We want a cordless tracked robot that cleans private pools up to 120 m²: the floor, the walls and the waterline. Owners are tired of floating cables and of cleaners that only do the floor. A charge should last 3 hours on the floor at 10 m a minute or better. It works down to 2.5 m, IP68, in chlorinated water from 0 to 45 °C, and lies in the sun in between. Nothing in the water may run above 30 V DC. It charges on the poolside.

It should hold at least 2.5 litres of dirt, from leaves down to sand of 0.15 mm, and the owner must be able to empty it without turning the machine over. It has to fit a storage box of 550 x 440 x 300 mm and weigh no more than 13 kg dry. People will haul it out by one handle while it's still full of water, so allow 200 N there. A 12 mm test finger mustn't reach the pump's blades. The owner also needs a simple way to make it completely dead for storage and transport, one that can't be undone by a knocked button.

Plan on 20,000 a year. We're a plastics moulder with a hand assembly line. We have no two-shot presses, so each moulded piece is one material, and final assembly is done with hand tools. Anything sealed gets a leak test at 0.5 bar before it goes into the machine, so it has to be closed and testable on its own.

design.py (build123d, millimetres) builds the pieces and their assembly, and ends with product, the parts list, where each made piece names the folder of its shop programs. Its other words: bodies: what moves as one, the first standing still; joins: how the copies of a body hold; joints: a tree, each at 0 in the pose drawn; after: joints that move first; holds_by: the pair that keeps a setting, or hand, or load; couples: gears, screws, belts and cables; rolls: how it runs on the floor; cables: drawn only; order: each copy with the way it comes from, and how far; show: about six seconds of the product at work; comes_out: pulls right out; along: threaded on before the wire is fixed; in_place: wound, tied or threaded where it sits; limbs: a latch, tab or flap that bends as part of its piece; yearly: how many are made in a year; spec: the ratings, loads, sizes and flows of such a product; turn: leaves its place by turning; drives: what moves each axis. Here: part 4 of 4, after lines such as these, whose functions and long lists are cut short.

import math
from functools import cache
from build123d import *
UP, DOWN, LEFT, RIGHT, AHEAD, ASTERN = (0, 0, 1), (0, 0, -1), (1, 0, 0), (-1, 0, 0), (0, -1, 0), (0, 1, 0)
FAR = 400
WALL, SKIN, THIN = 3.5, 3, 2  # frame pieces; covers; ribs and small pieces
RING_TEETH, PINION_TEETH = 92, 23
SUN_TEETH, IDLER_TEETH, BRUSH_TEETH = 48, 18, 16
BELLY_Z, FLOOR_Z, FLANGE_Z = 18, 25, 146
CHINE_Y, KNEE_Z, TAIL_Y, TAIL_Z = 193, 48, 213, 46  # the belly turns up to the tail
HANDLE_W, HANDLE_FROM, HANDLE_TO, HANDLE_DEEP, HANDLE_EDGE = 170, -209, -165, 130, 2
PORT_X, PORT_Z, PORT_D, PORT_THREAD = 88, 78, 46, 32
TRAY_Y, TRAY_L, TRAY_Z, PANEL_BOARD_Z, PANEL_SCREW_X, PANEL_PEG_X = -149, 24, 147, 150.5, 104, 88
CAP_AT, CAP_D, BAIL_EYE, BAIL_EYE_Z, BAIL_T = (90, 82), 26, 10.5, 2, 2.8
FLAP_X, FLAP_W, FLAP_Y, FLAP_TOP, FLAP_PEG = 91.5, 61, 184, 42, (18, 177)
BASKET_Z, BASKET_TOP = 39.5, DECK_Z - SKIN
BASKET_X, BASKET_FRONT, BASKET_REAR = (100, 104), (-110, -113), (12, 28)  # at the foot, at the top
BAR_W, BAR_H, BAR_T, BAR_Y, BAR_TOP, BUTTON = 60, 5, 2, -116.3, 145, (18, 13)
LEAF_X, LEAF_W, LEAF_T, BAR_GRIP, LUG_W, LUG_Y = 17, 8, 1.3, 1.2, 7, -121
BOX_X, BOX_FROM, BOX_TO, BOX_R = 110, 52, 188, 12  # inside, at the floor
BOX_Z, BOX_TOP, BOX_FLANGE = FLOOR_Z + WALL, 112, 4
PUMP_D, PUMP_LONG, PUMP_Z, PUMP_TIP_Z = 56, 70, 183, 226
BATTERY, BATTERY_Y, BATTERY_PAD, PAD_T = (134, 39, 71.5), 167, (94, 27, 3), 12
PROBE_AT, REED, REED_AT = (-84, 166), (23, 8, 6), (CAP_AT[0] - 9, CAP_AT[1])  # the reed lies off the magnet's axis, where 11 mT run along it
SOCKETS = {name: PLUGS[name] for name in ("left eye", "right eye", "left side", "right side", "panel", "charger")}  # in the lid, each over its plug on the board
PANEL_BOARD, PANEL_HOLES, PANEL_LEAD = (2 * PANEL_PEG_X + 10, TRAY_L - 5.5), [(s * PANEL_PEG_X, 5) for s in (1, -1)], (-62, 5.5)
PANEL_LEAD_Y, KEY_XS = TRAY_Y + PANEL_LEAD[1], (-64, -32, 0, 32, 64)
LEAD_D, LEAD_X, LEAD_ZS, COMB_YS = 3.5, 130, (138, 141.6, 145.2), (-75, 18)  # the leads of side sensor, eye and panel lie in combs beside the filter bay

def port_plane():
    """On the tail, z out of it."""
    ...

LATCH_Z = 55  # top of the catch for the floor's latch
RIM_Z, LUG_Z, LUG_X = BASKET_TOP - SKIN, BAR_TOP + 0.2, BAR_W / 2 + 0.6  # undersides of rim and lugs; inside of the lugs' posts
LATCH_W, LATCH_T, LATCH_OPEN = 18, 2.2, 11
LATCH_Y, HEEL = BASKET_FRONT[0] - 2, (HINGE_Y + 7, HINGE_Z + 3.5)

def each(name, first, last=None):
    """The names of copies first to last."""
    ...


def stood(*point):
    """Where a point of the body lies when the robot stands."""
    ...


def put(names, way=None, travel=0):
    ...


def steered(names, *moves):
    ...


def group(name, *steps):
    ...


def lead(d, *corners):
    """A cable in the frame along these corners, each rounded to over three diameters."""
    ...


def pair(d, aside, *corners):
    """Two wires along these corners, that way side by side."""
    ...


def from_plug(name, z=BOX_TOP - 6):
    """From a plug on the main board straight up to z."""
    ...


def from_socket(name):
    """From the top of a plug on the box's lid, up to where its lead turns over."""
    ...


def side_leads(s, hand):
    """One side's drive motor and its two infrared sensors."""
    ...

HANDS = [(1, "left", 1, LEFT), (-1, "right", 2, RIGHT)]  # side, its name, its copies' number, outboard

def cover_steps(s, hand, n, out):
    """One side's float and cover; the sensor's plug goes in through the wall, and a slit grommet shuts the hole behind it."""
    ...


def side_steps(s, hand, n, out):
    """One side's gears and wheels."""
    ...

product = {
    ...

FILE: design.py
    "limbs": [{"name": "latch", "of": "Basket floor-1", "box": [[-LATCH_W / 2 - 1, LATCH_Y - 3, BASKET_Z + 1], [LATCH_W / 2 + 1, LATCH_Y + 1, LATCH_Z + 8]],
               "at": stood(0, LATCH_Y - LATCH_T / 2, BASKET_Z + 1), "axis": list(LEFT), "range": [0, LATCH_OPEN]},
              {"name": "thumb latch", "of": "Filter bracket-1", "box": [[-LUG_X, LUG_Y, BAR_TOP - 12], [LUG_X, BAR_Y + 1, BASKET_TOP - 0.5]],
               "at": stood(0, BAR_Y - LEAF_T / 2, BASKET_TOP - 0.5), "axis": list(LEFT), "range": [0, 7]},
              *({"name": f"{hand} drain", "of": f"Drain flap-{n}", "box": [[-FLAP_W, FLAP_Y + 6, 0], [FLAP_W, FAR, TAIL_Z + 4]],
                 "at": stood(s * FLAP_X, FLAP_Y + 6, BELLY_Z + WALL / 2), "axis": list(RIGHT), "range": [0, 25]} for s, hand, n, _ in HANDS)],
    "couples": [couple for _, hand, n, _ in HANDS for couple in (
        {"follows": f"{hand} pinion", "drive": f"{hand} track", "ratio": RING_TEETH / PINION_TEETH, "between": [f"Drive pinion-{n}", f"Drive wheel-{n}"]},
        {"follows": f"{hand} front wheel", "drive": f"{hand} track", "between": [f"Front wheel-{n}", f"Drive wheel-{n}"], "belt": f"Track-{n}"},
        {"follows": f"{hand} idler", "drive": f"{hand} front wheel", "ratio": -SUN_TEETH / IDLER_TEETH, "between": [f"Idler gear-{n}", f"Front wheel-{n}"]},
        {"follows": f"{hand} brush", "drive": f"{hand} idler", "ratio": -IDLER_TEETH / BRUSH_TEETH, "between": [f"Brush gear-{n}", f"Idler gear-{n}"]})],
    "drives": [
        *({"joint": f"{hand} track", "by": [f"Drive gearmotor-{n}", f"Gearmotor shaft-{n}"], "rated": 2.9, "peak": 5.8, "speed": 132} for _, hand, n, _ in HANDS),
        {"joint": "impeller", "by": ["Pump motor-1", "Pump shaft-1"], "rated": 0.24, "peak": 0.45, "speed": 16800},
    ],
    # Rails: the battery gives 25.2 V (29.4 V full) and up to 10 A through its protection board and a fuse on the main board; a converter there makes 3.3 V, 0.6 A.
    # The controller switches that on to the Hall and infrared sensors only while it needs them, so that they don't drain the pack between runs.
    # Drive motors: an MCT8316Z each, 0.6 A rated and limited to 1.2 A, by a three-core lead; their Hall sensors by a five-core lead.
    # Pump motor: a third MCT8316Z, 3.4 A rated and limited to 6.3 A, with the same two leads. No axis has a brake.
    # Stop: the magnetic cap opens the reed switch in the protection board's loop. That cuts the pack's output, and so the 3.3 V rail, all three drivers
    # and the charge switch, which is off without 3.3 V, so that a charger can't wake the board.
    # Working points: flat out the three motors take 110 W. On the floor the pump runs at 1,950 rpm (29 W, 12.5 m3/h), the tracks take 12 W and the rest 2 W.
    # Charging socket: 29.4 V, 2.5 A, through a fuse, a diode and the charge switch. The controller works that switch; it feels the charger (and then keeps
    # the drivers asleep), the pack's thermistor and the damp in the box. The panel (serial bus), four infrared sensors and the water sensor
    # run on 3.3 V and go to the controller's inputs. Six leads plug into sockets in the box's lid, so the box is shut and leak-tested on its own.
    # The leads are drawn without the plugs on the board, and without the slack that lets lid, nose and covers be laid aside
    "cables": [
        *pair(2.6, (1, 1, 1), *from_plug("battery"), (-76, 135, BOX_TOP - 6), (-81, BATTERY_Y - 4, 90), (-BATTERY[0] / 2, BATTERY_Y - 4, 90)),
        *pair(1.3, (1, 1, 1), *from_plug("thermistor", 100), (-72, 142, 100), (-74, BATTERY_Y + 8, 98), (-BATTERY[0] / 2, BATTERY_Y + 8, 98)),
        *(lead(LEAD_D, *from_plug(name, BOX_TOP + WALL - 8)) for name in SOCKETS),
        lead(4, *from_plug("pump motor", PUMP_Z - PUMP_LONG)),
        lead(3, from_plug("pump Hall")[0], (15, 122, PUMP_Z - PUMP_LONG)),
        *(cable for s, hand, _, _ in HANDS for cable in side_leads(s, hand)),
        *pair(1.3, (1, 1, 0), (CAP_AT[0], REED_AT[1], BOX_Z + WALL + REED[2]), (CAP_AT[0], REED_AT[1], 52), (BOX_X - 4, 76, 90),
              (BOX_X - 4, BATTERY_Y, 90), (BATTERY[0] / 2, BATTERY_Y, 90)),  # from the reed switch along the box's wall to the pack
        *pair(1.3, LEFT, *from_plug("water", 103), (-90, 146, 100), (*PROBE_AT, 96), (*PROBE_AT, BOX_TOP + WALL - 8)),
        lead(LEAD_D, *from_socket("charger"), (84, 185, 146), (84, 206.8, 126), (84, 206.8, 103), (85, 199, 92), (PORT_X, TAIL_Y - 8.2, PORT_Z)),
        lead(LEAD_D, *from_socket("panel"), (-LEAD_X, 30, LEAD_ZS[2]), (-LEAD_X, -152, LEAD_ZS[2]),
             (-112, -160, 139), (-100, -150, 126), (-88, PANEL_LEAD_Y, 126),
             (PANEL_LEAD[0], PANEL_LEAD_Y, 126), (PANEL_LEAD[0], PANEL_LEAD_Y, PANEL_BOARD_Z)),
    ],
    "order": [
        put("Chassis-1"), put(each("Magnet", 1, 2), UP, 60), {"put": ["Front magnet potting-1", "Rear magnet potting-1"], "in_place": "poured"},
        put("Keeper-1", DOWN, 15), put("Trim weight-1", UP, 140), put(each("Cover screw", 52, 53), UP, 140),
        *(put([f"Gear bush-{n}", f"Gear bush-{n + 2}"], out, 35) for _, _, n, out in HANDS),
        group("box",
              put("Motor box-1"), put("Desiccant-1", UP, 90),
              *(step for s, _, n, out in HANDS for step in (
                  put(f"Shaft seal-{n}", out, 25), put(f"Shaft seal-{n + 3}", out, 25),
                  steered([f"Drive gearmotor-{n}", f"Gearmotor shaft-{n}"], (-s * 26, 0, 0), (0, 0, 80)), put(each("Motor screw", 4 * n - 3, 4 * n), out, 25))),
              put(["Reed switch-1", "Battery-1"], UP, 90), put("Battery pad-1", UP, 20), put("Main board-1", UP, 35),
              put(each("Cover screw", 45, 48), UP, 40), put("Box O-ring-1", UP, 10),
              group("pump", put("Box lid-1"), put("Shaft seal-3", UP, 45), put("Shaft seal-6", UP, 45),
                    put(["Pump motor-1", "Pump shaft-1"], DOWN, 120), put(each("Motor screw", 9, 12), UP, 45),
                    put([*each("Sensor socket", 1, 4), "Panel socket-1", "Charge lead socket-1", "Water sensor-1", "Relief valve-1"], UP, 20),
                    put(each("Lid nut", 1, 8), DOWN, 10)),
              put("@pump", UP, 25), put(each("Frame screw", 1, 14), UP, 20),
              put("Impeller-1", UP, 20), put("Shaft screw-3", UP, 20), put("Guide ring-1", UP, 55),
              put(each("Cover screw", 49, 51), UP, 60), put("Tail float-1", UP, 140)),
        put("@box", UP, 145), put(each("Frame screw", 15, 18), DOWN, 30),
        put("Brush support-1", DOWN, 50),
        group("front belly", put("Belly plate-1"), put("Guide strip-1", UP, 35)), put("@front belly", DOWN, 25), put(each("Cover screw", 21, 24), DOWN, 20),
        put("Duct seal-1", UP, 140),
        group("rear belly", put("Belly grille-1"), put(each("Drain flap", 1, 2), UP, 35)), put("@rear belly", DOWN, 35), put(each("Cover screw", 25, 32), DOWN, 35),
        *(step for s, hand, n, out in HANDS for step in (
            group(f"{hand} brush", put(f"Brush core-{n}"), put(f"Brush bush-{n}", [-v for v in out], 15),
                  put(f"Brush cap-{n}", out, 15), put(each("Cover screw", 9 + 4 * n, 12 + 4 * n), out, 15), {"put": [f"Brush skin-{n}"], "in_place": "wound"}),
            put(f"@{hand} brush", AHEAD, 100))),
        put("Brush axle-1", LEFT, 320), put("Axle pin-1", AHEAD, 60),
        group("panel", put("Panel lens-1"), put("Panel board-1", DOWN, 10), {"put": ["Panel potting-1"], "in_place": "poured"}),
        group("nose", put("Nose-1"), put(each("Sensor bezel", 1, 2), AHEAD, 40), steered(each("Infrared sensor", 1, 2), (0, 12, 0), (0, 0, -50)),
              put("@panel", DOWN, 80), put(each("Cover screw", 37, 38), DOWN, 80)),
        put("@nose", UP, 90), put(each("Frame screw", 19, 24), DOWN, 135), put(each("Frame screw", 43, 44), DOWN, 160),
        *(step for hand in HANDS for step in cover_steps(*hand)), put([*each("Sensor plug", 1, 4), "Panel plug-1"], UP, 20),

        group("shell", put("Upper shell-1"), put("Outlet cover-1", UP, 20), put(each("Cover screw", 33, 36), DOWN, 40),
              put("Charging socket-1", port_plane().z_dir, 15), put("Socket nut-1", -port_plane().z_dir, 10), put("Port cover-1", port_plane().z_dir, 10)),
        put("@shell", UP, 220), put(each("Frame screw", 25, 32), DOWN, 160),
        steered(["Charge lead plug-1"], (0, 0, 12), (0, -150, 0), (0, 0, 140)),  # through the filter bay
        *(step for hand in HANDS for step in side_steps(*hand)),
        group("lid", put("Filter lid-1"), put("Top strip-1", UP, 10), put("Grip cup-1", DOWN, 90), put(each("Cover screw", 39, 40), DOWN, 100),
              group("bracket", put("Filter bracket-1"), put("Lid float-1", UP, 90)), put("@bracket", DOWN, 90), put(each("Cover screw", 41, 44), DOWN, 110)),
        group("basket", put("Basket-1"),
              *(steered([mesh], move, (0, 0, 110))
                for mesh, move in (("Side filter mesh-1", [-6, -6, 0]), ("Side filter mesh-2", [6, -6, 0]), ("Rear filter mesh-1", [0, -4, 0]))),
              put("Magnet-3", AHEAD, 10), put("Magnet seal-1", AHEAD, 10), put("Magnet-4", ASTERN, 10), put("Magnet seal-2", ASTERN, 10),
              group("floor", put("Basket floor-1"), put("Inlet flap-1", UP, 10), put("Flap retainer-1", UP, 10)),
              put("@floor", DOWN, 35), put("Hinge pin-1", LEFT, 45), put("Hinge pin-2", RIGHT, 45)),
        group("filter", put("@lid"), {**steered(["@basket"], (0, -4, 0), (0, 0, -25)), "turn": {"at": stood(0, BASKET_REAR[1] + WALL, BASKET_TOP), "axis": list(LEFT), "angle": 10}}),
        put("@filter", UP, 240),
        group("cap", put("Magnetic cap-1"), put("Cap magnet-1", UP, 10)), put("@cap", DOWN, 20),
    ],
    # It is the tracks, not the wheels inside them, that touch the floor
    "rolls": {"along": list(AHEAD), "wheels": [[f"{hand} track", f"Drive wheel-{n}"] for _, hand, n, _ in HANDS]},
    "show": [{"move": {"roll": 420, "impeller": 1440}, "seconds": 2.1, "steady": True}, {"move": {"roll": 220, "impeller": 2160}, "seconds": 1, "steady": True},
             {"move": {"filter": 240}, "seconds": 1}, {"move": {"latch": LATCH_OPEN}, "seconds": 0.2}, {"move": {"basket floor": 90}, "seconds": 0.6},
             {"move": {"basket floor": 0}, "seconds": 0.5}, {"move": {"latch": 0}, "seconds": 0.1}, {"move": {"filter": 0}, "seconds": 0.9}],
    "spec": {"size": [395, 495, 265], "grams": 11500, "volts": 25.2, "watts": 44, "run_hours": 3, "ip": 68, "depth_m": 2.5, "celsius": [0, 45],  # watts: the mean draw
             "loads": [{"on": "Nose-1", "newtons": 200, "way": list(UP), "at": stood(0, HANDLE_FROM, HANDLE_DEEP + 6)},  # lifted by its handle, full of water
                       {"in": "Motor box-1", "bar": 0.5}]},  # the leak test
}
